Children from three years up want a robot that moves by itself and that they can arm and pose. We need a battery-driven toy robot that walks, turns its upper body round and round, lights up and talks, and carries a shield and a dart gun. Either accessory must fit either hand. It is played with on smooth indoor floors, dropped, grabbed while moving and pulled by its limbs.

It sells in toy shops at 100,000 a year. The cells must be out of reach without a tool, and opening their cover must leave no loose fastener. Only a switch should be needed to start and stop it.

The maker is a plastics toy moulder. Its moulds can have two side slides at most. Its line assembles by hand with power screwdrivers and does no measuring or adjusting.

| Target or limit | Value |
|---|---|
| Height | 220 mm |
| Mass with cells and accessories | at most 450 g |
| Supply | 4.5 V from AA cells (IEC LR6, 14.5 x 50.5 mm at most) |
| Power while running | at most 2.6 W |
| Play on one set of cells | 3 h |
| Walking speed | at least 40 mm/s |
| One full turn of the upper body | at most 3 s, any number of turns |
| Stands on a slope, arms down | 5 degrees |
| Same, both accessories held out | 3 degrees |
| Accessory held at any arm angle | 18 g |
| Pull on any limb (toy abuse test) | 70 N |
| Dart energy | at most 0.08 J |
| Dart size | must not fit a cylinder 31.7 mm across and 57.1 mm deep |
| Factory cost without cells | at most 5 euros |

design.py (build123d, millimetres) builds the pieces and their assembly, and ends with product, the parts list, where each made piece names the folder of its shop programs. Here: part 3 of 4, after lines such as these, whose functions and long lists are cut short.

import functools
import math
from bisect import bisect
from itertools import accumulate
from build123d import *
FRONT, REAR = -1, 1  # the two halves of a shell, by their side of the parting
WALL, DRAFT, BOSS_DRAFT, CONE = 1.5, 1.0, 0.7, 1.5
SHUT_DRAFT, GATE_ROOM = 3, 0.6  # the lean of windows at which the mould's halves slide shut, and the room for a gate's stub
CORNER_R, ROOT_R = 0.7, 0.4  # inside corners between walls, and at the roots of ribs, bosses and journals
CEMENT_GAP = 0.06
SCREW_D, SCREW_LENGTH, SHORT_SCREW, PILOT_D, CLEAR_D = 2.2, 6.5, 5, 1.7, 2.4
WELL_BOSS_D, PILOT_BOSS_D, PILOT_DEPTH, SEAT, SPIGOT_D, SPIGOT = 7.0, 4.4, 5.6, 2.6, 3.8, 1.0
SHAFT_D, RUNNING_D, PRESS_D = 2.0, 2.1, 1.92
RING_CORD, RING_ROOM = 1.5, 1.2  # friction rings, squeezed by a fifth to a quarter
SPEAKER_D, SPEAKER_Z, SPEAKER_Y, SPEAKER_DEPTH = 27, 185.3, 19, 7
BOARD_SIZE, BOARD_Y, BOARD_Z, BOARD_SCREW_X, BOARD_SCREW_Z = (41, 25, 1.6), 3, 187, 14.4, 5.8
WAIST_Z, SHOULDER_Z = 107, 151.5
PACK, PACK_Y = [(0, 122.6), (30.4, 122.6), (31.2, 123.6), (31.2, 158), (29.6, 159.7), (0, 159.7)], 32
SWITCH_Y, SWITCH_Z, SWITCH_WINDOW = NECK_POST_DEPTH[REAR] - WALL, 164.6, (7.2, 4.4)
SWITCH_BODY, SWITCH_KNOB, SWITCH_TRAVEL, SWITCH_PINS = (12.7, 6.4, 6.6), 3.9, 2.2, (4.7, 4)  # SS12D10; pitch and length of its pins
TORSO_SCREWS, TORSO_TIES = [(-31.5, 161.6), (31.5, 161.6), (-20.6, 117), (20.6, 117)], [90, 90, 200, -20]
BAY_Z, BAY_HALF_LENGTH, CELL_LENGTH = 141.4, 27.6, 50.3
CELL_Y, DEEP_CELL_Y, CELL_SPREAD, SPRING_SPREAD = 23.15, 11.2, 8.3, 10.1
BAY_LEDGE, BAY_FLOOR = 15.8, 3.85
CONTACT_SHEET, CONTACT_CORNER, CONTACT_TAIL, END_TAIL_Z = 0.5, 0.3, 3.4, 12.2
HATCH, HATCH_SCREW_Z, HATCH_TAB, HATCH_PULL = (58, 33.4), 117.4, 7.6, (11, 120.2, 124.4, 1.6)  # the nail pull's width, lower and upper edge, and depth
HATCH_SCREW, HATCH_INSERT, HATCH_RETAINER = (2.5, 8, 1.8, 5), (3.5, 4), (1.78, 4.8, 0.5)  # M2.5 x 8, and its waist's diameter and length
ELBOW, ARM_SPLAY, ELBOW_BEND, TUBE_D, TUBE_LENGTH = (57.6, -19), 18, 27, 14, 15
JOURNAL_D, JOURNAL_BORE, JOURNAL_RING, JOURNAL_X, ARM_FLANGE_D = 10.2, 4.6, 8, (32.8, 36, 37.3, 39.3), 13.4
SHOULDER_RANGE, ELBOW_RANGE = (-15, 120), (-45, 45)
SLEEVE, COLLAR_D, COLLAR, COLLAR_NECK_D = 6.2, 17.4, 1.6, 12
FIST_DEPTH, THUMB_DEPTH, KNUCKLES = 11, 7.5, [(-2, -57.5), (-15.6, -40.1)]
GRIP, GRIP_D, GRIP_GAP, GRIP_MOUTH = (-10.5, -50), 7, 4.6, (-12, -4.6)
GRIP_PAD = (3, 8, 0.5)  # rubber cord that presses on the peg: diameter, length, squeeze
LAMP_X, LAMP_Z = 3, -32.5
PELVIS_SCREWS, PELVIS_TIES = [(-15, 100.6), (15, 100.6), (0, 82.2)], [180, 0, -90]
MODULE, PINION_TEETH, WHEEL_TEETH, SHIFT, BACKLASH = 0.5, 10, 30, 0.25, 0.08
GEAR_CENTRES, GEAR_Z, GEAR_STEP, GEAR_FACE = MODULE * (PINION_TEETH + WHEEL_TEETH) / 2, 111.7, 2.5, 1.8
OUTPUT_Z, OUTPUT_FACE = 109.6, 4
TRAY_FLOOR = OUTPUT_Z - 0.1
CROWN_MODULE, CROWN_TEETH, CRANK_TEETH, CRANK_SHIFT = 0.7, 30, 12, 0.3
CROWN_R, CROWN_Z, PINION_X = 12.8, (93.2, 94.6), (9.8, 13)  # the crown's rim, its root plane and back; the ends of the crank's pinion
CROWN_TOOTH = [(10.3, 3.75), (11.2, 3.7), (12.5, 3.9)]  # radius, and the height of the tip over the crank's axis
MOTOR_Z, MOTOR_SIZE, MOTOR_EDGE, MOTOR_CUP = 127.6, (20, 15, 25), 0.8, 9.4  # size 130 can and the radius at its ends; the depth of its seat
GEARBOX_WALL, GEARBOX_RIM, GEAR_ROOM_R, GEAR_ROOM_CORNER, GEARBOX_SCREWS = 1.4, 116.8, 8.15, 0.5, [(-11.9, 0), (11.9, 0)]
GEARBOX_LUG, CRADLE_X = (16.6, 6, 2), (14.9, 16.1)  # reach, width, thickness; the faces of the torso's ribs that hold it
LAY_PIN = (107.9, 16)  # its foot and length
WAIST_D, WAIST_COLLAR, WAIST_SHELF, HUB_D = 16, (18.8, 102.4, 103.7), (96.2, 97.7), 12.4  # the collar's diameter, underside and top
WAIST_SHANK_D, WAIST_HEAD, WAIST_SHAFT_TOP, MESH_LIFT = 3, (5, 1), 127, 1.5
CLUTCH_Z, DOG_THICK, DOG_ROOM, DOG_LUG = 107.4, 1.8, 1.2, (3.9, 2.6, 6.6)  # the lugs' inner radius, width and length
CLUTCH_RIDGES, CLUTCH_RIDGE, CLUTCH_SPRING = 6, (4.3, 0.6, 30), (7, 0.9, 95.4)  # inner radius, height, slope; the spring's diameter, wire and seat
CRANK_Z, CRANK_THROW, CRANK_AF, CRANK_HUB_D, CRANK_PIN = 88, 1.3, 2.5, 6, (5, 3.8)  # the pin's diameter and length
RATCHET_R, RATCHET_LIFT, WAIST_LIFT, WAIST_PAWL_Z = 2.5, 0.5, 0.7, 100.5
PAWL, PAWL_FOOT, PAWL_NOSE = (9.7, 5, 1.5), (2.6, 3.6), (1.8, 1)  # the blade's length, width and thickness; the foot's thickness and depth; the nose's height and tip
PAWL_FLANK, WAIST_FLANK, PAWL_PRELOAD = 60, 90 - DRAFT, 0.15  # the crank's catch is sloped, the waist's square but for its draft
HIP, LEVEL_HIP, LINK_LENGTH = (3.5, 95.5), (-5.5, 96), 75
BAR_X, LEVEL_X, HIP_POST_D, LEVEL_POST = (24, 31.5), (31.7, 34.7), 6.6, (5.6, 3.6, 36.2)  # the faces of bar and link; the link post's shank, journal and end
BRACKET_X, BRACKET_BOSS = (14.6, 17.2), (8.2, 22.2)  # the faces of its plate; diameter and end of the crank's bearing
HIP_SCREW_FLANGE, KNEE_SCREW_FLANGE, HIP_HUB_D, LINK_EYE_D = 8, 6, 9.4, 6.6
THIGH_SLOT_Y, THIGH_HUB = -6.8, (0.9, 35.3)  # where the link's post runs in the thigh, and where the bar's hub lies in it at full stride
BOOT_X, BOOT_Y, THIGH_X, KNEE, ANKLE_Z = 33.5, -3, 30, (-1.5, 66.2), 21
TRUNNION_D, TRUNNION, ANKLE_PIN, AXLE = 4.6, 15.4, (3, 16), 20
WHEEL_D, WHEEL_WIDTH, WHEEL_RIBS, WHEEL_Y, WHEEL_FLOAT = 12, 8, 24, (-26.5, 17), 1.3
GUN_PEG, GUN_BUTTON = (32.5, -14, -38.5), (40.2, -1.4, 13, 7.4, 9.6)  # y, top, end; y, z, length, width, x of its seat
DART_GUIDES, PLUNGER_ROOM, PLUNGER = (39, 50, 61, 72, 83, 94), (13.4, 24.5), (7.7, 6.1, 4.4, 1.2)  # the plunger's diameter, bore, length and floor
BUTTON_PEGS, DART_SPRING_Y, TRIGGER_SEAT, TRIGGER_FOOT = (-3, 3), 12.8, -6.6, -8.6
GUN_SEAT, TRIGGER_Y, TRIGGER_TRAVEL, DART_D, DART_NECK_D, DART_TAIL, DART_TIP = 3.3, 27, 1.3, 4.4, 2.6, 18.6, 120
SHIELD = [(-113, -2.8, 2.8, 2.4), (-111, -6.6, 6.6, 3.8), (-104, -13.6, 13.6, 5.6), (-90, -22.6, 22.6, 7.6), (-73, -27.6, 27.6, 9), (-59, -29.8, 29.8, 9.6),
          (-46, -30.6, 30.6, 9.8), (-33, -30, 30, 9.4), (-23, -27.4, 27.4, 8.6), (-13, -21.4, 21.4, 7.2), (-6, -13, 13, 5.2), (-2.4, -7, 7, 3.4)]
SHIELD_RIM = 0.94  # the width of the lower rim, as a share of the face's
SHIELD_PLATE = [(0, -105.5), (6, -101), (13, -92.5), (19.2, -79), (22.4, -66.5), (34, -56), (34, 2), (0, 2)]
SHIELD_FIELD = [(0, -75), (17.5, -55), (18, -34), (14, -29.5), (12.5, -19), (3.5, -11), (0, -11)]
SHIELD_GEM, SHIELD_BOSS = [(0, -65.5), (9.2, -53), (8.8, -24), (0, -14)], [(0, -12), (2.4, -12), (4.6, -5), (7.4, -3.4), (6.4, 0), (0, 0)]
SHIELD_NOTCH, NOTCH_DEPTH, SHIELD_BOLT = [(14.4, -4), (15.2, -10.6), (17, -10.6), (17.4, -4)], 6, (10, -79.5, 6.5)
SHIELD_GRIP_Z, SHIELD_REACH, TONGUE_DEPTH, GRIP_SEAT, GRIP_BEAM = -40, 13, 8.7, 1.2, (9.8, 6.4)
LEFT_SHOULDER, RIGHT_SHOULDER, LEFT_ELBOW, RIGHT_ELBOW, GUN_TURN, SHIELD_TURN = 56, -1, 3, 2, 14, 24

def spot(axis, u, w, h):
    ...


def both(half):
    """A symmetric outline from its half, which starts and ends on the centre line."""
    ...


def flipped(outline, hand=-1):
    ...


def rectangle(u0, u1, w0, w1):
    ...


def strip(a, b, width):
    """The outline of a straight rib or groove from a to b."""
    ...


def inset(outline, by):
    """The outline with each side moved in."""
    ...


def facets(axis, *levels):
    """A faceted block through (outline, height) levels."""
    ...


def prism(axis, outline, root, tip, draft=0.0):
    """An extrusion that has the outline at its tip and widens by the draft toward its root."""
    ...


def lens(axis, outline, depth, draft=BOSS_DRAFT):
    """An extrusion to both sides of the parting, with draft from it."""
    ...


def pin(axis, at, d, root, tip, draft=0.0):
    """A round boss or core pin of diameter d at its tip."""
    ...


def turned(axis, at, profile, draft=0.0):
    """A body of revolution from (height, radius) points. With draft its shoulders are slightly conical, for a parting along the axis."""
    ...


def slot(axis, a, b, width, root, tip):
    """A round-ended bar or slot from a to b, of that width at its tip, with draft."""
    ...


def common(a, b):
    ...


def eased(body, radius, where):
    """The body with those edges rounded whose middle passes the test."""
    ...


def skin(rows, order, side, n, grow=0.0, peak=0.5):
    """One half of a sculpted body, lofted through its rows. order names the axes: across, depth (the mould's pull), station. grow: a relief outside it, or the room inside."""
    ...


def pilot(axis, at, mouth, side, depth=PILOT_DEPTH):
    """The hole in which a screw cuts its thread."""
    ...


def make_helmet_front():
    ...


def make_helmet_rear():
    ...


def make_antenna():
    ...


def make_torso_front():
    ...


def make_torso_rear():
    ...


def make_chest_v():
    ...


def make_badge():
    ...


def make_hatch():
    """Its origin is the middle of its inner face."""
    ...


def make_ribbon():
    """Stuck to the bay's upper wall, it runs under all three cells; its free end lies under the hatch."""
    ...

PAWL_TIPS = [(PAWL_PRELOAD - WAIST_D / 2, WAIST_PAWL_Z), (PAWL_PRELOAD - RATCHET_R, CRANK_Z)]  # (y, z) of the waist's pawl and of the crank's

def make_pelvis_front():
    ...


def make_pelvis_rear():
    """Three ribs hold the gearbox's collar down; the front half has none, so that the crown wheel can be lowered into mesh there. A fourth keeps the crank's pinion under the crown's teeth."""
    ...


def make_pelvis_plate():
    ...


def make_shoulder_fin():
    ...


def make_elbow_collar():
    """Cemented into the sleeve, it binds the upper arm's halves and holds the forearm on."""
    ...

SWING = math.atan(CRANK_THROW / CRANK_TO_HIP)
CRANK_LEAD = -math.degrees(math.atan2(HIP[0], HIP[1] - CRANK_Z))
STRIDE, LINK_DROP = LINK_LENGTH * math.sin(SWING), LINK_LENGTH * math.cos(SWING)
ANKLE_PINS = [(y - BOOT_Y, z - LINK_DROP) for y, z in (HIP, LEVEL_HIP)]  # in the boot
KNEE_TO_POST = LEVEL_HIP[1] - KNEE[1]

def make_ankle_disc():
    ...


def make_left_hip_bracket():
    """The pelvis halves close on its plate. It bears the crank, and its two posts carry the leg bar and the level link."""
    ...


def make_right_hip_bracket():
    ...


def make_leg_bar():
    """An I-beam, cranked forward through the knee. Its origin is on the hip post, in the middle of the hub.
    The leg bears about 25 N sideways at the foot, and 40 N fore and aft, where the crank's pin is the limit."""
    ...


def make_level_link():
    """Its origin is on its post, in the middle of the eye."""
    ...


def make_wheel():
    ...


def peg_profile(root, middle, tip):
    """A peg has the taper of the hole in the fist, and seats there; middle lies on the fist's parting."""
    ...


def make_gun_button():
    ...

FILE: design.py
def make_trigger():
    """The sight on top of the gun: pressed down, the lower edge of its window lets the dart's neck go."""
    stop = 5.5 + TRIGGER_TRAVEL
    blade = [(0, TRIGGER_FOOT), (1.1, TRIGGER_FOOT), (1.1, TRIGGER_SEAT), (3.7, TRIGGER_SEAT), (3.7, 7), (2.8, 8.5), (2.8, 13.7), (0, 13.7)]
    with BuildPart() as trigger:
        add(prism("y", both(blade), -1, 1))
        add(lens("y", rectangle(-2, 2, stop, 20.5), 2.2))
        add(prism("y", rectangle(-DART_D / 2 - 0.3, DART_D / 2 + 0.3, -DART_NECK_D / 2, DART_D / 2 + TRIGGER_TRAVEL + 0.3), -2, 2), mode=Mode.SUBTRACT)
    return trigger.part


def make_dart():
    r, neck = DART_D / 2, DART_NECK_D / 2
    nose = [(DART_TIP - back, radius) for back, radius in ((14, r), (12, 3.7), (9, 4.5), (6, 4.4), (3, 3.5), (0.8, 2), (0, 0.8))]
    with BuildPart() as dart:
        add(turned("y", (0, 0), [(DART_TAIL, 1.1), (DART_TAIL + 2.6, r), (TRIGGER_Y - 1, r), (TRIGGER_Y - 1, neck), (TRIGGER_Y + 1.3, neck), (TRIGGER_Y + 2.2, r), *nose]))
        add([prism("y", rectangle(a * 1.5, a * 8, b * 1.6, b * 8), DART_TIP - 13.6, DART_TIP - 2.6) for a in (1, -1) for b in (1, -1)], mode=Mode.SUBTRACT)  # flutes
    return dart.part


@functools.cache
def shield_skin(grow=0.0, share=1.0):
    return skin([(z, x0 * share, x1 * share, depth) for z, x0, x1, depth in SHIELD], "xyz", FRONT, 1.8, grow)


def shield_notches():
    return [prism("y", flipped(SHIELD_NOTCH, hand), 0, -NOTCH_DEPTH, SHUT_DRAFT) for hand in (1, -1)]


def make_shield():
    x, z, d = SHIELD_BOLT
    socket = inset(rectangle(-GRIP_BEAM[0] / 2, GRIP_BEAM[0] / 2, SHIELD_GRIP_Z - GRIP_BEAM[1] / 2, SHIELD_GRIP_Z + GRIP_BEAM[1] / 2), -CEMENT_GAP)
    with BuildPart() as shield:
        add(shield_skin(0, SHIELD_RIM))
        for outline, rise in ((SHIELD_PLATE, 1.1), (SHIELD_FIELD, 2.1), (SHIELD_GEM, 2.9)):
            add(common(shield_skin(rise), prism("y", both(outline), 1, -14, BOSS_DRAFT)))
        add(facets("y", (both(SHIELD_BOSS), 0), (inset(both(SHIELD_BOSS), 0.2), -5), (both([(0, -11), (1.4, -11), (2.6, -6), (3.2, -4.6), (3, -3.6), (0, -3.6)]), -9.6)))
        bolts = [pin("y", (hand * x, z), d, -2, -20) for hand in (1, -1)]
        add(common(shield_skin(2.1), Compound(bolts)))
        add(Compound([prism("y", strip((hand * x - 1.5, z - 1.5), (hand * x + 1.5, z + 1.5), 1), -2, -20) for hand in (1, -1)]).cut(shield_skin(1.6)), mode=Mode.SUBTRACT)
        room = shield_skin(-1.3, SHIELD_RIM).fuse(*(common(shield_skin(rise), prism("y", inset(both(outline), 1.6), 1, -14, BOSS_DRAFT))
                                                    for outline, rise in ((SHIELD_PLATE, -0.4), (SHIELD_FIELD, 0.6))))
        add(room.cut(prism("y", inset(socket, -1.3), -20, -3, BOSS_DRAFT) - prism("y", socket, 0, -TONGUE_DEPTH - GATE_ROOM, BOSS_DRAFT)), mode=Mode.SUBTRACT)
        add(shield_notches(), mode=Mode.SUBTRACT)
    return shield.part


def grip_core(reach=8):
    return turned("z", (0, 0), [(-23.2, 0), (-22.6, 1.7), (reach, 1.7 + (reach + 22.6) * math.tan(math.radians(BOSS_DRAFT)))])


def make_shield_grip():
    """Its origin is on the peg's axis, under the arm; the peg hangs down into the fist."""
    width, depth = GRIP_BEAM
    end = -SHIELD_REACH - TONGUE_DEPTH
    with BuildPart() as grip:
        add(lens("x", rectangle(end, 0, 0, depth), width / 2))
        add([prism("x", rectangle(end + WALL, -5.8, WALL, depth - WALL), side * width, side * WALL / 2, DRAFT) for side in (1, -1)], mode=Mode.SUBTRACT)  # the arm is an I-beam
        add(turned("z", (0, 0), [(depth + 0.3, 5.2), (-GRIP_SEAT, 5.2), *peg_profile(-GRIP_SEAT, -GRIP_SEAT - FIST_DEPTH, -24.8)], CONE))
        add(grip_core(), mode=Mode.SUBTRACT)
    return grip.part


# ---- Gears
PRESSURE = math.radians(20)


def tooth_angle(teeth, shift, r, module):
    """Half the angle that an involute tooth takes up at radius r."""
    pitch = module * teeth / 2
    roll = math.acos(min(pitch * math.cos(PRESSURE) / r, 1))
    return (module * (math.pi / 2 + 2 * shift * math.tan(PRESSURE)) - BACKLASH / 2) / (2 * pitch) + math.tan(PRESSURE) - PRESSURE - math.tan(roll) + roll


def spur(axis, teeth, shift, root, tip, gap_up=False, module=MODULE):
    """Involute teeth from root to tip along the axis; a tooth, or a gap, points along +w."""
    pitch = module * teeth / 2
    low, high = pitch - module * (1.25 - shift), pitch + module * (0.95 + shift)
    start = max(low, pitch * math.cos(PRESSURE))
    edges = []

    def point(k, r, way):
        a = 2 * math.pi * (k + gap_up / 2) / teeth + way * tooth_angle(teeth, shift, r, module)
        return spot(axis, r * math.sin(a), r * math.cos(a), root)
    for k in range(teeth):
        edges += [Edge.make_three_point_arc(*(point(k, r, way) for r in (start, (start + high) / 2, high))) for way in (-1, 1)]
        edges += [Edge.make_line(point(k, low, way), point(k, start, way)) for way in (-1, 1) if start > low]
        edges += [Edge.make_line(point(k, high, -1), point(k, high, 1)), Edge.make_line(point(k, low, 1), point(k + 1, low, -1))]
    return Solid.extrude(Face(Wire(edges)), spot(axis, 0, 0, tip - root))


def bore(axis, d, root, tip):
    """A gear's bore, with a lead-in at its root end."""
    way = math.copysign(1, tip - root)
    return turned(axis, (0, 0), [(root, d / 2 + 0.2), (root + way * 0.3, d / 2), (tip, d / 2)])


def hexagon(across_flats, turn=0.0):
    return [(across_flats / math.sqrt(3) * math.cos(a), across_flats / math.sqrt(3) * math.sin(a)) for a in (math.radians(60 * k + turn) for k in range(6))]


PINION_Z, MOTOR_SHAFT = GEAR_Z + 4 * GEAR_STEP - 0.1, 9.5  # the lower end of the motor pinion's teeth; the shaft's length


def pinion_bore():
    return bore("z", PRESS_D, 3, MOTOR_Z - MOTOR_SHAFT - PINION_Z)


def make_motor_pinion():
    """The end of the shaft bottoms in its nose, which sets its height."""
    nose = MOTOR_Z - MOTOR_SHAFT - PINION_Z - 1
    with BuildPart() as pinion:
        add(spur("z", PINION_TEETH, SHIFT, 0, 3))
        add(turned("z", (0, 0), [(nose, 1.5), (nose + 0.3, 1.8), (0, 1.9)]))
        add(pinion_bore(), mode=Mode.SUBTRACT)
    return pinion.part


def step_gear(pinion_end):
    """Wheel and pinion in one."""
    wheel = GEAR_STEP + 0.3
    with BuildPart() as gear:
        add(spur("z", PINION_TEETH, SHIFT, pinion_end, wheel))
        add(spur("z", WHEEL_TEETH, -SHIFT, wheel, wheel + GEAR_FACE, gap_up=True))
        add(pin("z", (0, 0), 4, wheel, 2 * GEAR_STEP - 0.1))
        add(pin("z", (0, 0), RUNNING_D, pinion_end - 1, 6), mode=Mode.SUBTRACT)
    return gear.part


def make_step_gear():
    return step_gear(0)


def make_long_step_gear():
    """The fourth of the train: its pinion spans the wide output gear."""
    return step_gear(OUTPUT_Z - GEAR_Z)


def hub_radius(z):
    """Crown wheel, dog and output gear run in one drafted bore of the tray."""
    return HUB_D / 2 - (z - CROWN_Z[1]) * math.tan(math.radians(BOSS_DRAFT))


def clutch_ridges(inner, outer):
    """Radial ridges between two radii."""
    _, height, slope = CLUTCH_RIDGE
    foot = 0.25 + (height + 0.1) / math.tan(math.radians(slope))
    ridge = prism("y", [(-foot, -0.1), (-0.25, height), (0.25, height), (foot, -0.1)], inner, 8)
    return [Rot(0, 0, 360 * k / CLUTCH_RIDGES) * common(ridge, pin("z", (0, 0), 2 * outer, -1, 2)) for k in range(CLUTCH_RIDGES)]


def make_output_gear():
    """Pressed on the waist shaft's knurl, down to its shoulder; its origin is on the clutch face."""
    wheel, top = OUTPUT_Z - CLUTCH_Z, GEAR_Z + GEAR_STEP - 0.1 - CLUTCH_Z
    with BuildPart() as gear:
        add(spur("z", WHEEL_TEETH, -SHIFT, wheel, wheel + OUTPUT_FACE, gap_up=True))
        add(pin("z", (0, 0), 2 * hub_radius(OUTPUT_Z), 0, wheel))
        add(pin("z", (0, 0), 10.4, top, wheel, DRAFT), mode=Mode.SUBTRACT)
        add(pin("z", (0, 0), 4.6, wheel, top, DRAFT))
        add(clutch_ridges(CLUTCH_RIDGE[0] - 0.3, 7), mode=Mode.SUBTRACT)
        add(bore("z", PRESS_D, 0, top), mode=Mode.SUBTRACT)
    return gear.part


def clutch_lugs(play, root, tip):
    inner, width, _ = DOG_LUG
    return [prism("z", flipped(rectangle(inner - 16 * play, 5.6 + 16 * play, -width / 2 - play, width / 2 + play), hand), root, tip, BOSS_DRAFT) for hand in (1, -1)]


DOG_R = hub_radius(CLUTCH_Z) - 0.05


def make_clutch_dog():
    """Its lugs are long enough to stand in the crown wheel's slots while the spring is still free. A flat keeps the gate's stub off the tray's bore."""
    with BuildPart() as dog:
        add(pin("z", (0, 0), 2 * DOG_R, -DOG_THICK, 0))
        add(clutch_ridges(CLUTCH_RIDGE[0], DOG_R - 0.1))
        add(prism("z", rectangle(-DOG_R, DOG_R, DOG_R - GATE_ROOM, DOG_R + 1), -DOG_THICK, 1), mode=Mode.SUBTRACT)
        add(clutch_lugs(0, -DOG_THICK, -DOG_THICK - DOG_LUG[2]))
        add(bore("z", WAIST_SHANK_D + 0.1, -DOG_THICK, 1), mode=Mode.SUBTRACT)
    return dog.part


def make_crown_wheel():
    """Its origin is where the crank's axis crosses the waist's; the cup above holds the clutch spring."""
    root, back, rim = (z - CRANK_Z for z in (*CROWN_Z, CLUTCH_Z - DOG_THICK - DOG_ROOM))

    def section(r, tip):
        rolls = r * CRANK_TEETH / CROWN_TEETH
        slope = math.tan(math.acos(CROWN_MODULE * CRANK_TEETH / 2 * math.cos(PRESSURE) / rolls))
        half = math.pi * r / CROWN_TEETH - rolls * tooth_angle(CRANK_TEETH, CRANK_SHIFT, rolls, CROWN_MODULE) - BACKLASH
        return [(way * (half + (h - rolls) * slope), h) for way, h in ((1, root + 0.05), (1, tip), (-1, tip), (-1, root + 0.05))], r
    tooth = facets("x", *(section(*row) for row in CROWN_TOOTH))
    with BuildPart() as crown:
        add(turned("z", (0, 0), [(root, CROWN_R), (back, CROWN_R), (back, HUB_D / 2), (rim - 0.3, hub_radius(rim + CRANK_Z)), (rim, hub_radius(rim + CRANK_Z) - 0.3)]))
        add([Rot(0, 0, 360 * (k + 0.5) / CROWN_TEETH) * tooth for k in range(CROWN_TEETH)])
        add([pin("z", (0, 0), CLUTCH_SPRING[0] + 0.4, rim + 1, CLUTCH_SPRING[2] - CRANK_Z, BOSS_DRAFT), bore("z", WAIST_SHANK_D + 0.1, root, rim)], mode=Mode.SUBTRACT)
        add(clutch_lugs(0.08, rim + 1, rim - DOG_LUG[2] - 0.2), mode=Mode.SUBTRACT)
    return crown.part


def waist_shaft_profile():
    (head, height), shoulder, length = WAIST_HEAD, CLUTCH_Z - CROWN_Z[0], WAIST_SHAFT_TOP - CROWN_Z[0]
    return [(-height, head / 2 - 0.2), (0.2 - height, head / 2), (0, head / 2), (0, WAIST_SHANK_D / 2), (shoulder, WAIST_SHANK_D / 2), (shoulder, SHAFT_D / 2),
            (length - 0.3, SHAFT_D / 2), (length, SHAFT_D / 2 - 0.2)]


def make_waist_shaft():
    """Cold headed. Crown wheel and dog run on the thick shank, so their bores pass the knurl; the shoulder stops the output gear and so sets the clutch."""
    with BuildPart() as shaft:
        add(turned("z", (0, 0), waist_shaft_profile()))
    return shaft.part


def ratchet_tooth(axis, radius, lift, flank, ramp, root, tip):
    """A tooth beside +w, toward +u: a face that fits the pawl's nose, and behind it a ramp of so many degrees. radius holds at the tip end."""
    foot = (PAWL_NOSE[1] / 2 + 0.2) / radius
    crest = foot + lift / math.tan(math.radians(flank)) / radius

    def outline(r, h):
        polar = ((foot, r - 0.1), (crest, r + lift), (crest + math.radians(ramp) / 2, r + 0.55 * lift), (crest + math.radians(ramp), r - 0.1), (crest + math.radians(ramp) / 2, 0.7 * r))
        a, b, c, d, inside = (spot(axis, length * math.sin(angle), length * math.cos(angle), h) for angle, length in polar)
        return Wire([Edge.make_line(a, b), Edge.make_three_point_arc(b, c, d), Edge.make_three_point_arc(d, inside, a)])
    return Solid.make_loft([outline(radius + abs(tip - root) * math.tan(math.radians(DRAFT)), root), outline(radius, tip)], ruled=True)


def pinion_way():
    """The hexagon under the crank pinion's teeth, and the round way to it through the ratchet."""
    return [prism("x", hexagon(CRANK_AF - 0.04, CRANK_LEAD), PINION_X[0] - 3, PINION_X[1]), pin("x", (0, 0), 3, -2, PINION_X[0] - 3, BOSS_DRAFT)]


def make_crank_pinion():
    """Pinion and ratchet wheel in one. The ratchet's two teeth run on to the middle of the pelvis."""
    tooth = ratchet_tooth("x", RATCHET_R, RATCHET_LIFT, PAWL_FLANK, 120, PINION_X[0], -2)
    with BuildPart() as pinion:
        add(spur("x", CRANK_TEETH, CRANK_SHIFT, *PINION_X, module=CROWN_MODULE))
        add(pin("x", (0, 0), 2 * RATCHET_R, PINION_X[0], -2, DRAFT))
        add([Rot(turn, 0, 0) * tooth.mirror(Plane.XZ) for turn in (90, 270)])
        add(pinion_way(), mode=Mode.SUBTRACT)
    return pinion.part


CRANK_END = BRACKET_BOSS[1]  # the hexagon ends here


def make_crank():
    """The pin stands off along +y, toward a corner of the hexagon. The web runs between hip bracket and leg bar, and the hub keeps the pinion in its place."""
    start, web, (d, length) = PINION_X[1] + 0.1, BRACKET_BOSS[1] + 0.1, CRANK_PIN
    face, rim = BAR_X[0] - 0.2, CRANK_THROW + d / 2 + 0.1
    with BuildPart() as crank:
        add(turned("x", (0, 0), [(start, CRANK_HUB_D / 2 - 0.4), (start + 0.3, CRANK_HUB_D / 2 - 0.08), (web, CRANK_HUB_D / 2), (web, rim), (face, rim)]))
        add(turned("x", (CRANK_THROW, 0), [(face, d / 2), (face + length - 0.4, d / 2 - 0.03), (face + length, d / 2 - 0.4)]))
        add([prism("x", hexagon(CRANK_AF + 0.04), start, CRANK_END), pin("x", (0, 0), 3.1, start, CRANK_END - 6, DRAFT)], mode=Mode.SUBTRACT)
        add(pin("x", (CRANK_THROW, 0), 1.8, face + length, face - 0.2, DRAFT), mode=Mode.SUBTRACT)  # core
    return crank.part


def make_crank_shaft():
    with BuildPart() as shaft:
        with BuildSketch(Plane.YZ):
            RegularPolygon(CRANK_AF / 2, 6, major_radius=False)
        extrude(amount=CRANK_END - 0.1, both=True)
    return shaft.part


def make_pawl():
    """A springy blade on a foot. The tip of its nose is the origin and points along +y. The flank toward the foot stops the waist, the lower one the crank;
    a tooth that is forced against either bends the blade away and passes."""
    (length, width, thick), (foot, depth), (height, tip) = PAWL, PAWL_FOOT, PAWL_NOSE
    base, back = tip + 2 * height / math.tan(math.radians(PAWL_FLANK)), -height - thick
    end, catch = base / 2 + 0.3, tip / 2 + height / math.tan(math.radians(WAIST_FLANK))
    with BuildPart() as pawl:
        with BuildSketch():
            Polygon((end, -height), (-length - foot, -height), (-length - foot, back - depth), (-length, back - depth), (-length, back), (end, back), align=None)
            fillet(vertices().sort_by_distance((-length, back, 0))[0], 0.5)
        extrude(amount=width / 2, both=True)
        chamfer(faces().sort_by(Axis.Y)[0].edges(), 0.3)
        add(facets("y", (rectangle(-catch, base / 2, -base / 2, base / 2), -height), (rectangle(-tip / 2, tip / 2, -tip / 2, tip / 2), 0)))
    return pawl.part


# ---- Gearbox
def eased_at(body, radius, *heights):
    """The body with its edges at these heights rounded."""
    return eased(body, radius, lambda p: any(abs(p.Z - z) < 0.01 for z in heights))


def lobes(radius, root, tip):
    """The chambers round the waist shaft and the lay pin; the radius holds at the tip."""
    return [pin("z", (0, y), 2 * radius, root, tip, BOSS_DRAFT) for y in (0, GEAR_CENTRES)]


def motor_seat(grow, root, tip):
    """The can's outline, round with two flats, grown by so much at the tip."""
    width, flats, _ = MOTOR_SIZE
    return common(pin("z", (0, -GEAR_CENTRES), width + 2 * grow, root, tip, BOSS_DRAFT),
                  prism("z", rectangle(-width, width, -GEAR_CENTRES - flats / 2 - grow, -GEAR_CENTRES + flats / 2 + grow), root, tip, BOSS_DRAFT))


def waist_groove(reach=24):
    """The room between the journal's collar and the tray's floor, in which the pelvis's top lies."""
    rise = (reach - WAIST_D / 2) * math.tan(math.radians(CONE))
    section = Face(Wire.make_polygon([(0, WAIST_D / 2, WAIST_COLLAR[2]), (0, reach, WAIST_COLLAR[2] - rise), (0, reach, WAIST_Z + rise), (0, WAIST_D / 2, WAIST_Z)]))
    return Solid.revolve(section.fillet_2d(ROOT_R, section.vertices().group_by(Axis.Y)[0]), 360, Axis.Z)


def tray_chambers():
    """The output gear runs close over the floor of the first, and leaves its corner no room for a radius."""
    waist, lay = lobes(GEAR_ROOM_R, GEARBOX_RIM, TRAY_FLOOR)
    return [waist, eased_at(lay, CORNER_R, TRAY_FLOOR)]


def make_gearbox_tray():
    """It stands on the pelvis, and its journal is the waist's pivot. The gears are stacked into it from above."""
    wall, foot = GEARBOX_WALL, CROWN_Z[1] + 0.1
    (collar_d, collar, _), (reach, width, thick) = WAIST_COLLAR, GEARBOX_LUG
    with BuildPart() as tray:
        add(lobes(GEAR_ROOM_R + wall, GEARBOX_RIM, WAIST_Z - 1))
        add(turned("z", (0, 0), [(foot, WAIST_D / 2 - 0.4), (foot + 0.3, WAIST_D / 2 - 0.12), (collar, WAIST_D / 2), (collar, collar_d / 2 - 0.1), (WAIST_Z, collar_d / 2 + 0.1)]))
        fillet(edges().filter_by_position(Axis.Z, collar, collar).sort_by(SortBy.LENGTH)[0], CORNER_R)
        add(waist_groove(), mode=Mode.SUBTRACT)
        add(Rot(0, 0, 180) * ratchet_tooth("z", WAIST_D / 2 - 0.06, WAIST_LIFT, WAIST_FLANK, 60, collar, WAIST_PAWL_Z - 1.6))  # the chest faces forward on this tooth
        add(motor_seat(wall + 0.3, GEARBOX_RIM, GEARBOX_RIM - wall))
        underside = edges().filter_by_position(Axis.Z, GEARBOX_RIM - wall - 0.01, GEARBOX_RIM - wall + 0.01)
        fillet(underside.filter_by(lambda edge: math.hypot((edge @ 0.5).X, (edge @ 0.5).Y) < GEAR_ROOM_R + wall + 0.2), CORNER_R)  # under the motor's plate
        add(prism("z", rectangle(-reach, reach, -width / 2, width / 2), GEARBOX_RIM, GEARBOX_RIM - thick))
        add(slot("z", *GEARBOX_SCREWS, PILOT_BOSS_D, GEARBOX_RIM, GEARBOX_RIM - PILOT_DEPTH - 1))
        add([turned("z", at, [(GEARBOX_RIM + h, r) for h, r in ((0, SPIGOT_D / 2), (SPIGOT - 0.3, SPIGOT_D / 2), (SPIGOT, SPIGOT_D / 2 - 0.3))]) for at in GEARBOX_SCREWS])
        add(tray_chambers(), mode=Mode.SUBTRACT)
        add(pin("z", (0, -GEAR_CENTRES), 2, GEARBOX_RIM, GEARBOX_RIM - 0.4, SHUT_DRAFT), mode=Mode.SUBTRACT)  # room for the stub of the motor pinion's gate
        add([tray_bore(), Pos(0, GEAR_CENTRES) * bore("z", SHAFT_D + 0.02, TRAY_FLOOR, LAY_PIN[0]), *(pilot("z", at, GEARBOX_RIM, -1, PILOT_DEPTH - 0.4) for at in GEARBOX_SCREWS)], mode=Mode.SUBTRACT)
    return tray.part


def tray_bore():
    return turned("z", (0, 0), [(z, hub_radius(z) + 0.08) for z in (CROWN_Z[1], TRAY_FLOOR)])


def lid_bores():
    """For the motor's pinion, for the ends of waist shaft and lay pin, each with its lead-in, and for the screws with the tray's spigots."""
    seat = [(GEARBOX_RIM + h, d / 2) for h, d in ((0, SPIGOT_D + 0.1), (SPIGOT + 0.1, SPIGOT_D + 0.1), (SPIGOT + 0.1, CLEAR_D), (SEAT, CLEAR_D))]
    return [pin("z", (0, -GEAR_CENTRES), 6.6, MOTOR_Z - GEARBOX_WALL, MOTOR_Z), bore("z", RUNNING_D, GEAR_Z + 5 * GEAR_STEP, MOTOR_Z),
            Pos(0, GEAR_CENTRES) * bore("z", SHAFT_D + 0.05, GEAR_Z + 4 * GEAR_STEP, sum(LAY_PIN) + 0.2), *(turned("z", at, seat) for at in GEARBOX_SCREWS)]


def make_gearbox_lid():
    """Its ceilings keep the gears down; the motor drops into the cup on top."""
    wall, ceilings = GEARBOX_WALL, (GEAR_Z + 5 * GEAR_STEP, GEAR_Z + 4 * GEAR_STEP)
    with BuildPart() as lid:
        add([eased_at(lobes(GEAR_ROOM_R + wall, GEARBOX_RIM, top + wall)[k], GEAR_ROOM_CORNER + wall, top + wall) for k, top in enumerate(ceilings)])
        add([motor_seat(wall, GEARBOX_RIM, MOTOR_Z + MOTOR_CUP), slot("z", *GEARBOX_SCREWS, 5.6, GEARBOX_RIM, GEARBOX_RIM + SEAT)])
        add([pin("z", (0, 0), 4.8, ceilings[0], MOTOR_Z, BOSS_DRAFT), pin("z", (0, GEAR_CENTRES), 4.8, ceilings[1], sum(LAY_PIN) + wall, BOSS_DRAFT)])
        add([eased_at(lobes(GEAR_ROOM_R, GEARBOX_RIM, top)[k], GEAR_ROOM_CORNER, top) for k, top in enumerate(ceilings)], mode=Mode.SUBTRACT)
        add([eased_at(motor_seat(grow, mouth, floor), CORNER_R, floor) for grow, mouth, floor in ((-0.2, GEARBOX_RIM, MOTOR_Z - wall), (0.03, MOTOR_Z + MOTOR_CUP, MOTOR_Z))],
            mode=Mode.SUBTRACT)
        add(lid_bores(), mode=Mode.SUBTRACT)
    return lid.part


# ---- Contacts and board. A contact's outline is (y, z), with z from the middle of the bay.
def contact(outline):
    with BuildPart() as plate:
        with BuildSketch():
            Polygon(*outline, align=None)
            fillet(vertices(), CONTACT_CORNER)
        extrude(amount=CONTACT_SHEET)
    return plate.part


def contact_tail(floor, z):
    return [(floor, z + CONTACT_TAIL / 2), (floor - 3.4, z + CONTACT_TAIL / 2), (floor - 3.4, z - CONTACT_TAIL / 2), (floor, z - CONTACT_TAIL / 2)]


CONTACT_TOP = PACK_Y - WALL - 0.3  # the hatch shuts the contacts in
BRIDGE_CONTACT = [(BAY_FLOOR, 3), *contact_tail(BAY_FLOOR, 0), (BAY_FLOOR, -3), (6, -4.4), (14, -4.4), (27.4, 4.4), (CONTACT_TOP, 4.4), (CONTACT_TOP, 13.6), (17, 13.6),
                  (17, 6.6), (8.4, 6.6)]
END_CONTACT = [(BAY_LEDGE, -8), *contact_tail(BAY_LEDGE, -END_TAIL_Z), (BAY_LEDGE, -15.2), (CONTACT_TOP, -15.2), (CONTACT_TOP, -4.2), (20, -4.2)]


def make_bridge_contact():
    return contact(BRIDGE_CONTACT)


def make_end_contact():
    return contact(END_CONTACT)


# A series of plugs: pitch, pin and hole; the header's reach past its end pins, its two long sides, its height, and the height with the plug.
SERIES = {"JST PH": (2, 0.5, 0.75, 1.95, (-2.8, 1.7), 6, 8), "JST ZH": (1.5, 0.5, 0.73, 1.5, (-2.2, 1.3), 4.5, 5.6),
          "Molex PicoBlade": (1.25, 0.3, 0.5, 1.5, (-1.15, 2.05), 4.2, 5.7)}
# Series, pins and place on the board. Cells and switch share the supply's plug. Only the two lamps' plugs fit each other's sockets, and these have one pin-out.
SOCKETS = {"supply": ("JST PH", 4, (-6, -8.5)), "motor": ("JST PH", 2, (4, -8.5)), "speaker": ("Molex PicoBlade", 2, (12, -9)),
           "right lamp": ("JST ZH", 2, (-16.5, -1.6)), "left lamp": ("JST ZH", 2, (16.5, -1.6))}
BOARD_CORNER, LAMP_PITCH, BOARD_LAMP, LAMP_HOLE_D = 2, 2.54, (0, -2.5), 0.9


def socket_pin(name, number):
    """The place of a socket's pin on the board."""
    series, pins, (x, y) = SOCKETS[name]
    return x + (number - (pins + 1) / 2) * SERIES[series][0], y


def make_board():
    with BuildPart() as board:
        with BuildSketch():
            RectangleRounded(*BOARD_SIZE[:2], BOARD_CORNER)
            with Locations((-BOARD_SCREW_X, BOARD_SCREW_Z), (BOARD_SCREW_X, BOARD_SCREW_Z)):
                Circle(1.35, mode=Mode.SUBTRACT)
            for series, pins, place in SOCKETS.values():
                pitch, _, hole_d, *_ = SERIES[series]
                with Locations(place), GridLocations(pitch, 0, pins, 1):
                    Circle(hole_d / 2, mode=Mode.SUBTRACT)
            with Locations(BOARD_LAMP), GridLocations(LAMP_PITCH, 0, 2, 1):
                Circle(LAMP_HOLE_D / 2, mode=Mode.SUBTRACT)
        extrude(amount=BOARD_SIZE[2])
    return board.part


# ---- Springs: outside diameter, wire, active coils, free and fitted length
CONTACT_FACE = BAY_HALF_LENGTH - 0.05 - CONTACT_SHEET

SPRINGS = {"Clutch spring": (*CLUTCH_SPRING[:2], 5, 14.6, CLUTCH_Z - DOG_THICK - CLUTCH_SPRING[2]), "Cell spring": (5.4, 0.45, 3, 8, 2 * CONTACT_FACE - CELL_LENGTH),
           "Dart spring": (5.8, 0.45, 4, 12, DART_TAIL - PLUNGER[3] - DART_SPRING_Y), "Trigger spring": (3.8, 0.3, 5, 9, 6.1)}


def coil(name):
    outer, wire, _, _, fitted = SPRINGS[name]
    with BuildPart() as spring:
        with BuildSketch():
            Circle(outer / 2)
            Circle(outer / 2 - wire, mode=Mode.SUBTRACT)
        extrude(amount=fitted)
    return spring.part


def make_clutch_spring():
    return coil("Clutch spring")


def make_cell_spring():
    return coil("Cell spring")


def make_dart_spring():
    return coil("Dart spring")


def make_trigger_spring():
    return coil("Trigger spring")


# ---- Bought parts
def recess(height):
    return [prism("z", rectangle(-a, a, -b, b), 0.8, height) for a, b in ((1.1, 0.25), (0.25, 1.1))]


def make_screw(length=SCREW_LENGTH, flange=0):
    rim = [(0, flange / 2), (0.5, flange / 2), (0.5, 2.1)] if flange else [(0, 2.1)]
    with BuildPart() as screw:
        add(turned("z", (0, 0), [(-length, 0.2), (1.76 - length, SCREW_D / 2), (0, SCREW_D / 2), *rim, (1.06, 2.1), (1.83, 1.4)]))
        add(recess(2), mode=Mode.SUBTRACT)
    return screw.part


def make_hatch_screw():
    """Its waist slides in the hatch. The retaining washer grips it next to the thread, and meets the hatch as the thread leaves the insert."""
    d, length, waist, waist_length = HATCH_SCREW
    with BuildPart() as screw:
        add(turned("z", (0, 0), [(-length, d / 2 - 0.3), (0.3 - length, d / 2), (-waist_length, d / 2), (-waist_length, waist / 2), (0, waist / 2), (0, d), (0.9, d), (1.8, 1.5)]))
        add(recess(2), mode=Mode.SUBTRACT)
    return screw.part


def make_sleeve(inside, outside, length):
    """A washer or a threaded insert, from z = 0 down."""
    with BuildPart() as ring:
        with BuildSketch():
            Circle(outside / 2)
            Circle(inside / 2, mode=Mode.SUBTRACT)
        extrude(amount=-length)
    return ring.part


def make_pad(d, length):
    with BuildPart() as pad:
        with BuildSketch():
            Circle(d / 2)
        extrude(amount=length)
    return pad.part


def make_dowel(d, length):
    with BuildPart() as dowel:
        add(turned("z", (0, 0), [(0, 0.4 * d), (0.1 * d, d / 2), (length - 0.1 * d, d / 2), (length, 0.4 * d)]))
    return dowel.part


def make_ring(inside):
    with BuildPart() as ring:
        Torus((inside + RING_CORD) / 2, RING_CORD / 2)
    return ring.part


def make_cell():
    with BuildPart() as cell:
        add(turned("z", (0, 0), [(0, 6.75), (0.5, 7.15), (48.6, 7.15), (49.1, 6.75), (49.1, 2.55), (CELL_LENGTH, 2.55)]))
    return cell.part


MOTOR_TAG = (2.2, -5.8)


def make_motor():
    """The can stands on its front face, shaft down; two solder tags rise from the end bell."""
    width, flats, length = MOTOR_SIZE
    with BuildPart() as motor:
        with BuildSketch():
            Circle(width / 2)
            Rectangle(width, flats, mode=Mode.INTERSECT)
        extrude(amount=length)
        fillet(edges().filter_by(Plane.XY), MOTOR_EDGE)
        add([pin("z", (0, 0), 10, length, length + 2), pin("z", (0, 0), 6, 0, -1.6)])
        add([prism("z", rectangle(x - 0.8, x + 0.8, MOTOR_TAG[1] - 0.15, MOTOR_TAG[1] + 0.15), length, length + 3.4) for x in (-MOTOR_TAG[0], MOTOR_TAG[0])])
        add(pin("z", (0, 0), SHAFT_D + 0.06, -2, length + 1), mode=Mode.SUBTRACT)
    return motor.part


def make_rotor():
    with BuildPart() as rotor:
        add(pin("z", (0, 0), SHAFT_D, -MOTOR_SHAFT, MOTOR_SIZE[2] + 0.95))
    return rotor.part


def make_capacitor():
    with BuildPart() as capacitor:
        add(turned("z", (0, -4.4), [(-0.6, 2), (-0.2, 2.7), (0.8, 2.7), (1.2, 2)]))
        add([prism("z", rectangle(x - 0.25, x + 0.25, -4.4, 0), 0, 0.5) for x in (-MOTOR_TAG[0], MOTOR_TAG[0])])
    return capacitor.part


def make_speaker():
    """Its rim lies on z = 0, its magnet behind; two solder pads stand on the basket."""
    with BuildPart() as speaker:
        add(turned("z", (0, 0), [(0, SPEAKER_D / 2), (2, SPEAKER_D / 2), (2, 11.5), (3.6, 6.5), (SPEAKER_DEPTH, 6.5)]))
        add(turned("z", (0, 0), [(0, 12), (1.6, 4)]), mode=Mode.SUBTRACT)
        add([pin("z", (x, -9.5), 2, 2, 3.6) for x in (-2, 2)])
    return speaker.part


def make_lamp():
    with BuildPart() as lamp:
        add([turned("z", (0, 0), [(0, 1.9), (1, 1.9), (1, 1.5), (3.7, 1.5), (4.5, 1.25), (5, 0.7), (5.2, 0)]),
             *(pin("z", (x, 0), 0.5, 0.5, -3.4) for x in (-LAMP_PITCH / 2, LAMP_PITCH / 2))])
    return lamp.part


def make_socket(series, pins):
    """A header with its keyed plug in it."""
    pitch, pin_d, _, reach, sides, height, mated = SERIES[series]
    end = (pins - 1) * pitch / 2
    header = rectangle(-end - reach, end + reach, *sides)
    with BuildPart() as socket:
        add([prism("z", header, 0, height), prism("z", inset(header, 0.4), height, mated), *(pin("z", (k * pitch - end, 0), pin_d, 1, -3.2) for k in range(pins))])
    return socket.part


def make_switch():
    """Its face lies on y = 0 and looks along +y."""
    (width, depth, height), (pitch, length), slot_end = SWITCH_BODY, SWITCH_PINS, (SWITCH_KNOB + SWITCH_TRAVEL) / 2
    with BuildPart() as switch:
        add(prism("y", rectangle(-width / 2, width / 2, -height / 2, height / 2), 0, -depth))
        add(prism("y", rectangle(-slot_end, slot_end, -SWITCH_KNOB / 2 - 0.05, SWITCH_KNOB / 2 + 0.05), 0, -3), mode=Mode.SUBTRACT)
        add([prism("y", rectangle(k * pitch - 0.65, k * pitch + 0.65, -0.4, 0.4), -depth, -depth - length) for k in (-1, 0, 1)])
    return switch.part


def make_slider():
    with BuildPart() as slider:
        add(prism("y", rectangle(-SWITCH_KNOB / 2, SWITCH_KNOB / 2, -SWITCH_KNOB / 2, SWITCH_KNOB / 2), -2.95, 3))
    return slider.part


X, Y, Z, NX, NY, NZ = [1, 0, 0], [0, 1, 0], [0, 0, 1], [-1, 0, 0], [0, -1, 0], [0, 0, -1]
HANDS = {"left": 1, "right": -1}
POWER_WIRE, SIGNAL_WIRE = 0.9, 0.7  # 26 and 30 AWG
SHOULDERS, ELBOWS = {1: LEFT_SHOULDER, -1: RIGHT_SHOULDER}, {1: LEFT_ELBOW, -1: RIGHT_ELBOW}
upper_arm = {h: Pos(0, 0, SHOULDER_Z) * Rot(-SHOULDERS[h], 0, 0) for h in (1, -1)}
sleeve = {h: upper_arm[h] * Pos(h * ELBOW[0], 0, ELBOW[1]) * Rot(0, -h * ARM_SPLAY, 0) * Rot(-ELBOW_BEND, 0, 0) for h in (1, -1)}
forearm = {h: sleeve[h] * Rot(0, 0, ELBOWS[h]) for h in (1, -1)}
gun = forearm[-1] * Pos(-GRIP[0], -FIST_DEPTH - GUN_SEAT, GRIP[1]) * Rot(0, 180 - GUN_TURN, 0) * Rot(90, 0, 0) * Pos(0, -GUN_PEG[0], -GUN_PEG[1])
shield_hold = forearm[1] * Pos(GRIP[0], -FIST_DEPTH - GRIP_SEAT, GRIP[1]) * Rot(0, SHIELD_TURN, 0) * Rot(90, 0, 0)
boot = {h: Pos(h * BOOT_X, BOOT_Y + h * STRIDE, 0) for h in (1, -1)}
knee_y = {h: BOOT_Y + h * STRIDE + KNEE[0] for h in (1, -1)}
thigh_lean = {h: math.atan2(knee_y[h] - LEVEL_HIP[0], KNEE_TO_POST) + math.asin(THIGH_SLOT_Y / math.hypot(knee_y[h] - LEVEL_HIP[0], KNEE_TO_POST)) for h in (1, -1)}
thigh = {h: Pos(h * THIGH_X, knee_y[h], KNEE[1]) * Rot(math.degrees(thigh_lean[h]), 0, 0) for h in (1, -1)}
swung = {h: Rot(h * math.degrees(SWING), 0, 0) for h in (1, -1)}
crank = Pos(0, 0, CRANK_Z) * Rot(CRANK_LEAD, 0, 0)
board = Pos(0, BOARD_Y, BOARD_Z) * Rot(90, 0, 0)
board_top = board * Pos(0, 0, BOARD_SIZE[2])
bay = {h: Pos(0, 0, BAY_Z) * Rot(0, 90 - 90 * h, 0) for h in (1, -1)}  # the bay's two ends are alike, turned half round


def at(frame, x=0, y=0, z=0):
    return [round(v, 3) for v in (frame * Pos(x, y, z)).position]


def way(frame, x=0, y=0, z=0):
    return [round(b - a, 3) for a, b in zip(at(frame), at(frame, x, y, z))]


def facing(axis, place, height, side):
    """The place of a part whose z points along the axis, to that side."""
    return Location(Plane(spot(axis, *place, height), z_dir=spot(axis, 0, 0, side)))


def lead(d, colour, *stations):
    """A wire through (body, point) stations; a third item fixes its direction there."""
    points = [Vector(*station[1]) for station in stations]
    ways = [((p - a).normalized() if p != a else Vector()) + ((b - p).normalized() if p != b else Vector())
            for a, p, b in zip(points[:1] + points, points, points[1:] + points[-1:])]
    ways = [Vector(*station[2]) if len(station) > 2 else w for station, w in zip(stations, ways)]
    return {"d": d, "finish": f"{colour} plastic", "through": [[station[0], [round(v, 2) for v in p], [round(v, 3) for v in w.normalized()]]
                                                               for station, p, w in zip(stations, points, ways)]}


def in_torso(*points):
    return [("torso", p) for p in points]


def from_plug(name, number, to_x):
    """A loose half turn from a plug's pin to the floor of the helmet, heading back."""
    x, up = socket_pin(name, number)
    z, y, floor = BOARD_Z + up, BOARD_Y - BOARD_SIZE[2] - SERIES[SOCKETS[name][0]][-1], 171.2
    radius = math.hypot(to_x - x, z - floor) / 2
    return [("torso", (x, y, z), NY), ("torso", ((x + to_x) / 2, y - radius, (z + floor) / 2), (to_x - x, 0, floor - z)), ("torso", (to_x, y, floor), Y)]


def from_socket(name, number, lane):
    """From a plug on the board down through the neck; each wire has its own lane there."""
    return [*from_plug(name, number, lane[0]), ("torso", (*lane, 167.4), NZ)]


def lamp_lead(name, number, pole):
    h, side = HANDS[name], pole * 0.5
    lane = (h * 4.4, -1.5 + pole * 0.6)
    arm, fore = f"{name} upper arm", f"{name} forearm"
    tube = upper_arm[h] * Pos(h * ELBOW[0], 0, ELBOW[1]) * Rot(0, -h * ARM_SPLAY, 0)
    return lead(SIGNAL_WIRE, "yellow" if pole > 0 else "green", *from_socket(f"{name} lamp", number, lane),
                *in_torso((h * 4.5, lane[1], 162.4), (h * 7, lane[1], 158.8), (h * 12, lane[1], 156.6), (h * 22, -5 + side, 150), (h * 31, side, SHOULDER_Z)),
                (arm, at(upper_arm[h], h * 42, side)), (arm, at(upper_arm[h], h * 48, side - 1, -2)), (arm, at(tube, -h * 3.6, side - 1.6, 9)),
                (arm, at(tube, -h * 3.8, side - 1.8, 3)), (arm, at(sleeve[h], -h * 2.4, side, -4)),
                (fore, at(forearm[h], -h * 2, side, -12)), (fore, at(forearm[h], -h * 2.6, side, -21)), (fore, at(forearm[h], h * 0.4, pole * LAMP_PITCH / 2, -26)),
                (fore, at(forearm[h], h * LAMP_X, pole * LAMP_PITCH / 2, LAMP_Z + 3.4)))


def harness():
    tail_x, tail_y, tag_z = CONTACT_FACE + CONTACT_SHEET / 2, BAY_LEDGE - 3.4, MOTOR_Z + MOTOR_SIZE[2] + 3
    pins_y, pad_y = SWITCH_Y - SWITCH_BODY[1] - SWITCH_PINS[1], SPEAKER_Y - 3.6
    return [lead(POWER_WIRE, "black", *from_socket("supply", 2, (2.6, -3)),
                 *in_torso((3, -3, 162), (10, -4, 157), (19, -4, 148), (22, -3, 134), (26, 4, BAY_Z - END_TAIL_Z), (tail_x, tail_y, BAY_Z - END_TAIL_Z))),
            lead(POWER_WIRE, "red", *from_socket("supply", 1, (-2.6, -3)),
                 *in_torso((-2.6, -2, 163), (-8, 2, 158), (-18, 4, 155), (-25.6, 7, BAY_Z + END_TAIL_Z), (-tail_x, tail_y, BAY_Z + END_TAIL_Z))),
            *(lead(POWER_WIRE, "red", *from_socket("supply", number, (pole * 0.7 - 0.7, -0.2)), ("torso", (pole * 0.7 - 0.7, 3.6, SWITCH_Z - 1), Y),
                   ("torso", ((pole - 1) * SWITCH_PINS[0] / 2, pins_y, SWITCH_Z), Y)) for number, pole in ((4, 1), (3, -1))),
            *(lead(POWER_WIRE, colour, *from_socket("motor", number, (pole * 0.7, -2.6)),
                   *in_torso((pole * 1.4, -3, 162.5), (pole * 2.4, -7.6, 157.6), (pole * MOTOR_TAG[0], MOTOR_TAG[1] - GEAR_CENTRES + 0.15, tag_z)))
              for number, pole, colour in ((2, 1, "blue"), (1, -1, "white"))),
            *(lead(SIGNAL_WIRE, "white", *from_plug("speaker", number, 10 + pole),
                   *in_torso((8 + pole, 2, 172), (4 + pole * 2, 8, 172.6), (pole * 2, 12, SPEAKER_Z - 10.5), (pole * 2, pad_y, SPEAKER_Z - 9.5)))
              for number, pole in ((2, 1), (1, -1))),
            *(lamp_lead(name, number, pole) for name in HANDS for number, pole in ((2, 1), (1, -1)))]


def copies(name, *numbers):
    return [f"{name}-{n}" for n in numbers]


def put(names, source=None, travel=None):
    step = {"put": [names] if isinstance(names, str) else names}
    return {**step, "from": source, "travel": travel} if source else step


def leg_lists(name):
    """Bodies, joins, joints, loops and order of assembly of one leg."""
    h, side = HANDS[name], name.capitalize()
    n, two = (1, (1, 2)) if h > 0 else (2, (3, 4))
    out, back = [h, 0, 0], [-h, 0, 0]
    bar, link, bracket = f"Leg bar-{n}", f"Level link-{n}", f"{side} hip bracket-1"
    boots, thighs = [f"{side} boot inner-1", f"{side} boot outer-1"], [f"{side} thigh inner-1", f"{side} thigh outer-1"]
    discs, pins, wheels, axles, screws, boot_screws = (copies(piece, *two) for piece in ("Ankle disc", "Ankle pin", "Wheel", "Axle", "Knee screw", "Boot screw"))
    ends = ("front", "rear")
    ankles = [at(boot[h], h * (sum(faces) / 2 - BOOT_X), *place) for place, faces in zip(ANKLE_PINS, (BAR_X, LEVEL_X))]
    return {"bodies": {f"{name} bar": [bar], f"{name} link": [link], f"{name} boot": [*boots, *discs, *pins, *boot_screws], f"{name} thigh": thighs + screws,
                       **{f"{name} {end} wheel": [wheel, axle] for end, wheel, axle in zip(ends, wheels, axles)}},
            "joins": [[*thighs, "glue"], *([disc, half, "glue"] for disc, half in zip(discs, boots)), *([wheel, axle, "press"] for wheel, axle in zip(wheels, axles))],
            "joints": [{"name": f"{name} hip", "type": "hinge", "on": "pelvis", "moves": f"{name} bar", "at": [ankles[0][0], *HIP], "axis": X},
                       {"name": f"{name} level", "type": "hinge", "on": "pelvis", "moves": f"{name} link", "at": [ankles[1][0], *LEVEL_HIP], "axis": X},
                       {"name": f"{name} ankle", "type": "hinge", "on": f"{name} bar", "moves": f"{name} boot", "at": ankles[0], "axis": X},
                       {"name": f"{name} knee", "type": "hinge", "on": f"{name} boot", "moves": f"{name} thigh", "at": at(boot[h], 0, *KNEE), "axis": X},
                       *({"name": f"{name} {end} wheel", "type": "hinge", "on": f"{name} boot", "moves": f"{name} {end} wheel", "at": at(boot[h], 0, y, WHEEL_D / 2), "axis": X}
                         for end, y in zip(ends, WHEEL_Y))],
            "loops": [{"type": "slot", "between": [f"{name} bar", "crank"], "at": at(crank, h * (BAR_X[0] + CRANK_PIN[1] / 2), h * CRANK_THROW), "axis": X,
                       "along": way(swung[h], 0, HIP[0], HIP[1] - CRANK_Z)},
                      {"between": [f"{name} link", f"{name} boot"], "at": ankles[1], "axis": X},
                      {"type": "slot", "between": [f"{name} thigh", "pelvis"], "at": [h * (LEVEL_POST[2] - 0.7), *LEVEL_HIP], "axis": X, "along": way(thigh[h], z=1)}],
            "order": [*({"group": f"{name} {end} wheel", "steps": [put(axle), put(wheel, out, 20)]} for end, wheel, axle in zip(ends, wheels, axles)),
                      {"group": f"{name} hip", "steps": [put(bracket), put(f"Crank-{n}", out, 20)]},
                      {"group": f"{name} leg", "steps": [put(boots[0]), put(pins, out, 30), *(put(f"@{name} {end} wheel", out, 30) for end in ends), put(f"@{name} hip", out, 30),
                                                         put(thighs[0], out, 30), put(bar, out, 30), put(f"Hip screw-{n}", out, 20), put(link, out, 30),
                                                         put(thighs[1], out, 30), put(boots[1], out, 30), put(boot_screws, back, 35), put(screws[0], back, 15),
                                                         put(screws[1], out, 15), put(discs[0], back, 10), put(discs[1], out, 10)]}]}


def arm_lists(name):
    """Bodies, joins, joints, stops and order of assembly of one arm. Both its axes are set by hand and held by friction rings."""
    h, side = HANDS[name], name.capitalize()
    n = 1 if h > 0 else 2
    upper, fore = [f"{side} upper arm front-1", f"{side} upper arm rear-1"], [f"{side} forearm front-1", f"{side} forearm rear-1"]
    fin, collar, shoulder_ring, elbow_ring, lamp = f"Shoulder fin-{n}", f"Elbow collar-{n}", f"Shoulder ring-{n}", f"Elbow ring-{n}", f"Lamp-{n + 1}"
    upper_screws, fore_screws = copies("Arm screw", 4 * n - 3, 4 * n - 2), copies("Arm screw", 4 * n - 1, 4 * n)
    shoulder, elbow = [a - SHOULDERS[h] for a in SHOULDER_RANGE], [a - ELBOWS[h] for a in ELBOW_RANGE]
    return {"bodies": {f"{name} upper arm": [*upper, fin, collar, shoulder_ring, elbow_ring, *upper_screws], f"{name} forearm": [*fore, lamp, f"Grip pad-{n}", *fore_screws]},
            "joins": [[fin, upper[0], "glue"], [collar, upper[0], "glue"], [collar, upper[1], "glue"], [lamp, fore[1], "glue"]],
            "joints": [{"name": f"{name} shoulder", "type": "hinge", "on": "torso", "moves": f"{name} upper arm", "at": [h * JOURNAL_X[2], 0, SHOULDER_Z], "axis": NX,
                        "range": shoulder, "after": CLEAR_FIRST[name], "holds_by": [shoulder_ring, "Torso front-1"]},
                       {"name": f"{name} elbow", "type": "hinge", "on": f"{name} upper arm", "moves": f"{name} forearm", "at": at(sleeve[h], z=-SLEEVE),
                        "axis": way(sleeve[h], z=1), "range": elbow, "after": {f"{name} shoulder": 60 - SHOULDERS[h]}, "holds_by": [elbow_ring, fore[0]]}],
            "stops": [{"joint": f"{name} shoulder", "at": shoulder[0], "between": [upper[1], "Torso rear-1"]},
                      {"joint": f"{name} shoulder", "at": shoulder[1], "between": [upper[0], "Torso front-1"]},
                      *({"joint": f"{name} elbow", "at": angle, "between": [collar, half]} for angle, half in zip(elbow, fore[::-h]))],
            "order": [{"group": f"{name} arm", "steps": [put(upper[0]), put(upper[1], way(upper_arm[h], y=1), 25), put(upper_screws, way(upper_arm[h], y=1), 25),
                                                         put(fin, [h, 0, 0], 25), {"put": [shoulder_ring], "in_place": "opened"},
                                                         put(elbow_ring, way(sleeve[h], z=-1), 12), put(collar, way(sleeve[h], z=-1), 12), put(fore[1], way(forearm[h], y=1), 25),
                                                         put([lamp, f"Grip pad-{n}"], way(forearm[h], y=-1), 25),
                                                         put(fore[0], way(forearm[h], y=-1), 25), put(fore_screws, way(forearm[h], y=1), 25)]},
                      put(f"@{name} arm", NY, 110)]}


PEG_TRAVEL = 60
CLEAR_FIRST = {"left": {"shield": PEG_TRAVEL}, "right": {"right elbow": -27}}  # or shield and gun meet the legs when the arms swing back

if __name__ == "__main__":
    screw, knee_screw, hip_screw = make_screw(), make_screw(SHORT_SCREW, KNEE_SCREW_FLANGE), make_screw(SCREW_LENGTH, HIP_SCREW_FLANGE)
    grip_pad, lamp, cell = make_pad(*GRIP_PAD[:2]), make_lamp(), make_cell()
    sockets = {name: board_top * Pos(*place) * make_socket(series, pins) for name, (series, pins, place) in SOCKETS.items()}
    ankle_pin, axle, shoulder_ring, elbow_ring = make_dowel(*ANKLE_PIN), make_dowel(SHAFT_D, AXLE), make_ring(JOURNAL_RING), make_ring(TUBE_D)
    antenna, fin, collar, disc, button = make_antenna(), make_shoulder_fin(), make_elbow_collar(), make_ankle_disc(), make_gun_button()
    gear, crank_arm, pawl, bar, link, wheel = make_step_gear(), make_crank(), make_pawl(), make_leg_bar(), make_level_link(), make_wheel()
    bridge, end_contact, cell_spring = make_bridge_contact(), make_end_contact(), make_cell_spring()
    turn = {1: Rot(0, 0, 0), -1: Rot(0, 0, 180)}
    on_wall = Location(Plane.YZ.offset(CONTACT_FACE))
    cells = [(CELL_Y, -1, 1), (DEEP_CELL_Y, 0, -1), (CELL_Y, 1, 1)]  # depth, row, and the side of the minus pole
    assembly = Compound(children=[
        Pos() * make_pelvis_rear(),  # Pelvis rear-1
        Pos() * make_pelvis_front(),  # Pelvis front-1
        Pos() * make_pelvis_plate(),  # Pelvis plate-1
        *[facing("y", place, SEAT, REAR) * screw for place in PELVIS_SCREWS],  # Pelvis screw
        *[Pos(0, *tip) * pawl for tip in PAWL_TIPS],  # Pawl
        Pos() * make_left_hip_bracket(),  # Left hip bracket-1
        Pos() * make_right_hip_bracket(),  # Right hip bracket-1
        crank * make_crank_shaft(),  # Crank shaft-1
        Pos(0, 0, CRANK_Z) * make_crank_pinion(),  # Crank pinion-1
        *[crank * turn[h] * crank_arm for h in (1, -1)],  # Crank
        Pos(0, 0, CROWN_Z[0]) * make_waist_shaft(),  # Waist shaft-1
        Pos(0, 0, CRANK_Z) * make_crown_wheel(),  # Crown wheel-1
        Pos(0, 0, CLUTCH_SPRING[2]) * make_clutch_spring(),  # Clutch spring-1
        Pos(0, 0, CLUTCH_Z) * make_clutch_dog(),  # Clutch dog-1
        Pos(0, 0, CLUTCH_Z) * make_output_gear(),  # Output gear-1
        *[Pos(0, GEAR_CENTRES * (k % 2), GEAR_Z + (3 - k) * GEAR_STEP) * gear for k in range(3)],  # Step gear
        Pos(0, GEAR_CENTRES, GEAR_Z) * make_long_step_gear(),  # Long step gear-1
        Pos(0, GEAR_CENTRES, LAY_PIN[0]) * make_dowel(SHAFT_D, LAY_PIN[1]),  # Lay pin-1
        Pos(0, -GEAR_CENTRES, PINION_Z) * make_motor_pinion(),  # Motor pinion-1
        Pos(0, -GEAR_CENTRES, MOTOR_Z) * make_motor(),  # Motor-1
        Pos(0, -GEAR_CENTRES, MOTOR_Z) * make_rotor(),  # Rotor-1
        Pos(0, MOTOR_TAG[1] - GEAR_CENTRES - 0.15, MOTOR_Z + MOTOR_SIZE[2] + 2.6) * make_capacitor(),  # Capacitor-1
        Pos() * make_gearbox_tray(),  # Gearbox tray-1
        Pos() * make_gearbox_lid(),  # Gearbox lid-1
        *[Pos(*place, GEARBOX_RIM + SEAT) * screw for place in GEARBOX_SCREWS],  # Gearbox screw
        Pos() * make_torso_rear(),  # Torso rear-1
        Pos() * make_torso_front(),  # Torso front-1
        *[facing("y", place, SEAT, REAR) * screw for place in TORSO_SCREWS],  # Torso screw
        Pos() * make_chest_v(),  # Chest V-1
        Pos() * make_badge(),  # Badge-1
        *[bay[h] * on_wall * bridge for h in (1, -1)],  # Bridge contact
        *[bay[h] * on_wall * end_contact for h in (1, -1)],  # End contact
        *[facing("x", (y, BAY_Z + row * SPRING_SPREAD), h * CONTACT_FACE, -h) * cell_spring for y, row, h in cells],  # Cell spring
        *[facing("x", (y, BAY_Z + row * CELL_SPREAD), h * (CELL_LENGTH - CONTACT_FACE), -h) * cell for y, row, h in cells],  # Cell
        Pos(0, PACK_Y - WALL, BAY_Z) * make_hatch(),  # Hatch-1
        facing("y", (0, HATCH_SCREW_Z), PACK_Y, REAR) * make_hatch_screw(),  # Hatch screw-1
        facing("y", (0, HATCH_SCREW_Z), PACK_Y - HATCH_SCREW[3] + HATCH_RETAINER[2], REAR) * make_sleeve(*HATCH_RETAINER),  # Hatch retainer-1
        facing("y", (0, HATCH_SCREW_Z), PACK_Y - HATCH_SCREW[3], REAR) * make_sleeve(HATCH_SCREW[0], *HATCH_INSERT),  # Hatch insert-1
        Pos(0, 0, BAY_Z) * make_ribbon(),  # Ribbon-1
        Pos(0, SWITCH_Y, SWITCH_Z) * make_switch(),  # Switch-1
        Pos(SWITCH_TRAVEL / 2, SWITCH_Y, SWITCH_Z) * make_slider(),  # Slider-1
        Pos() * make_helmet_rear(),  # Helmet rear-1
        Pos() * make_helmet_front(),  # Helmet front-1
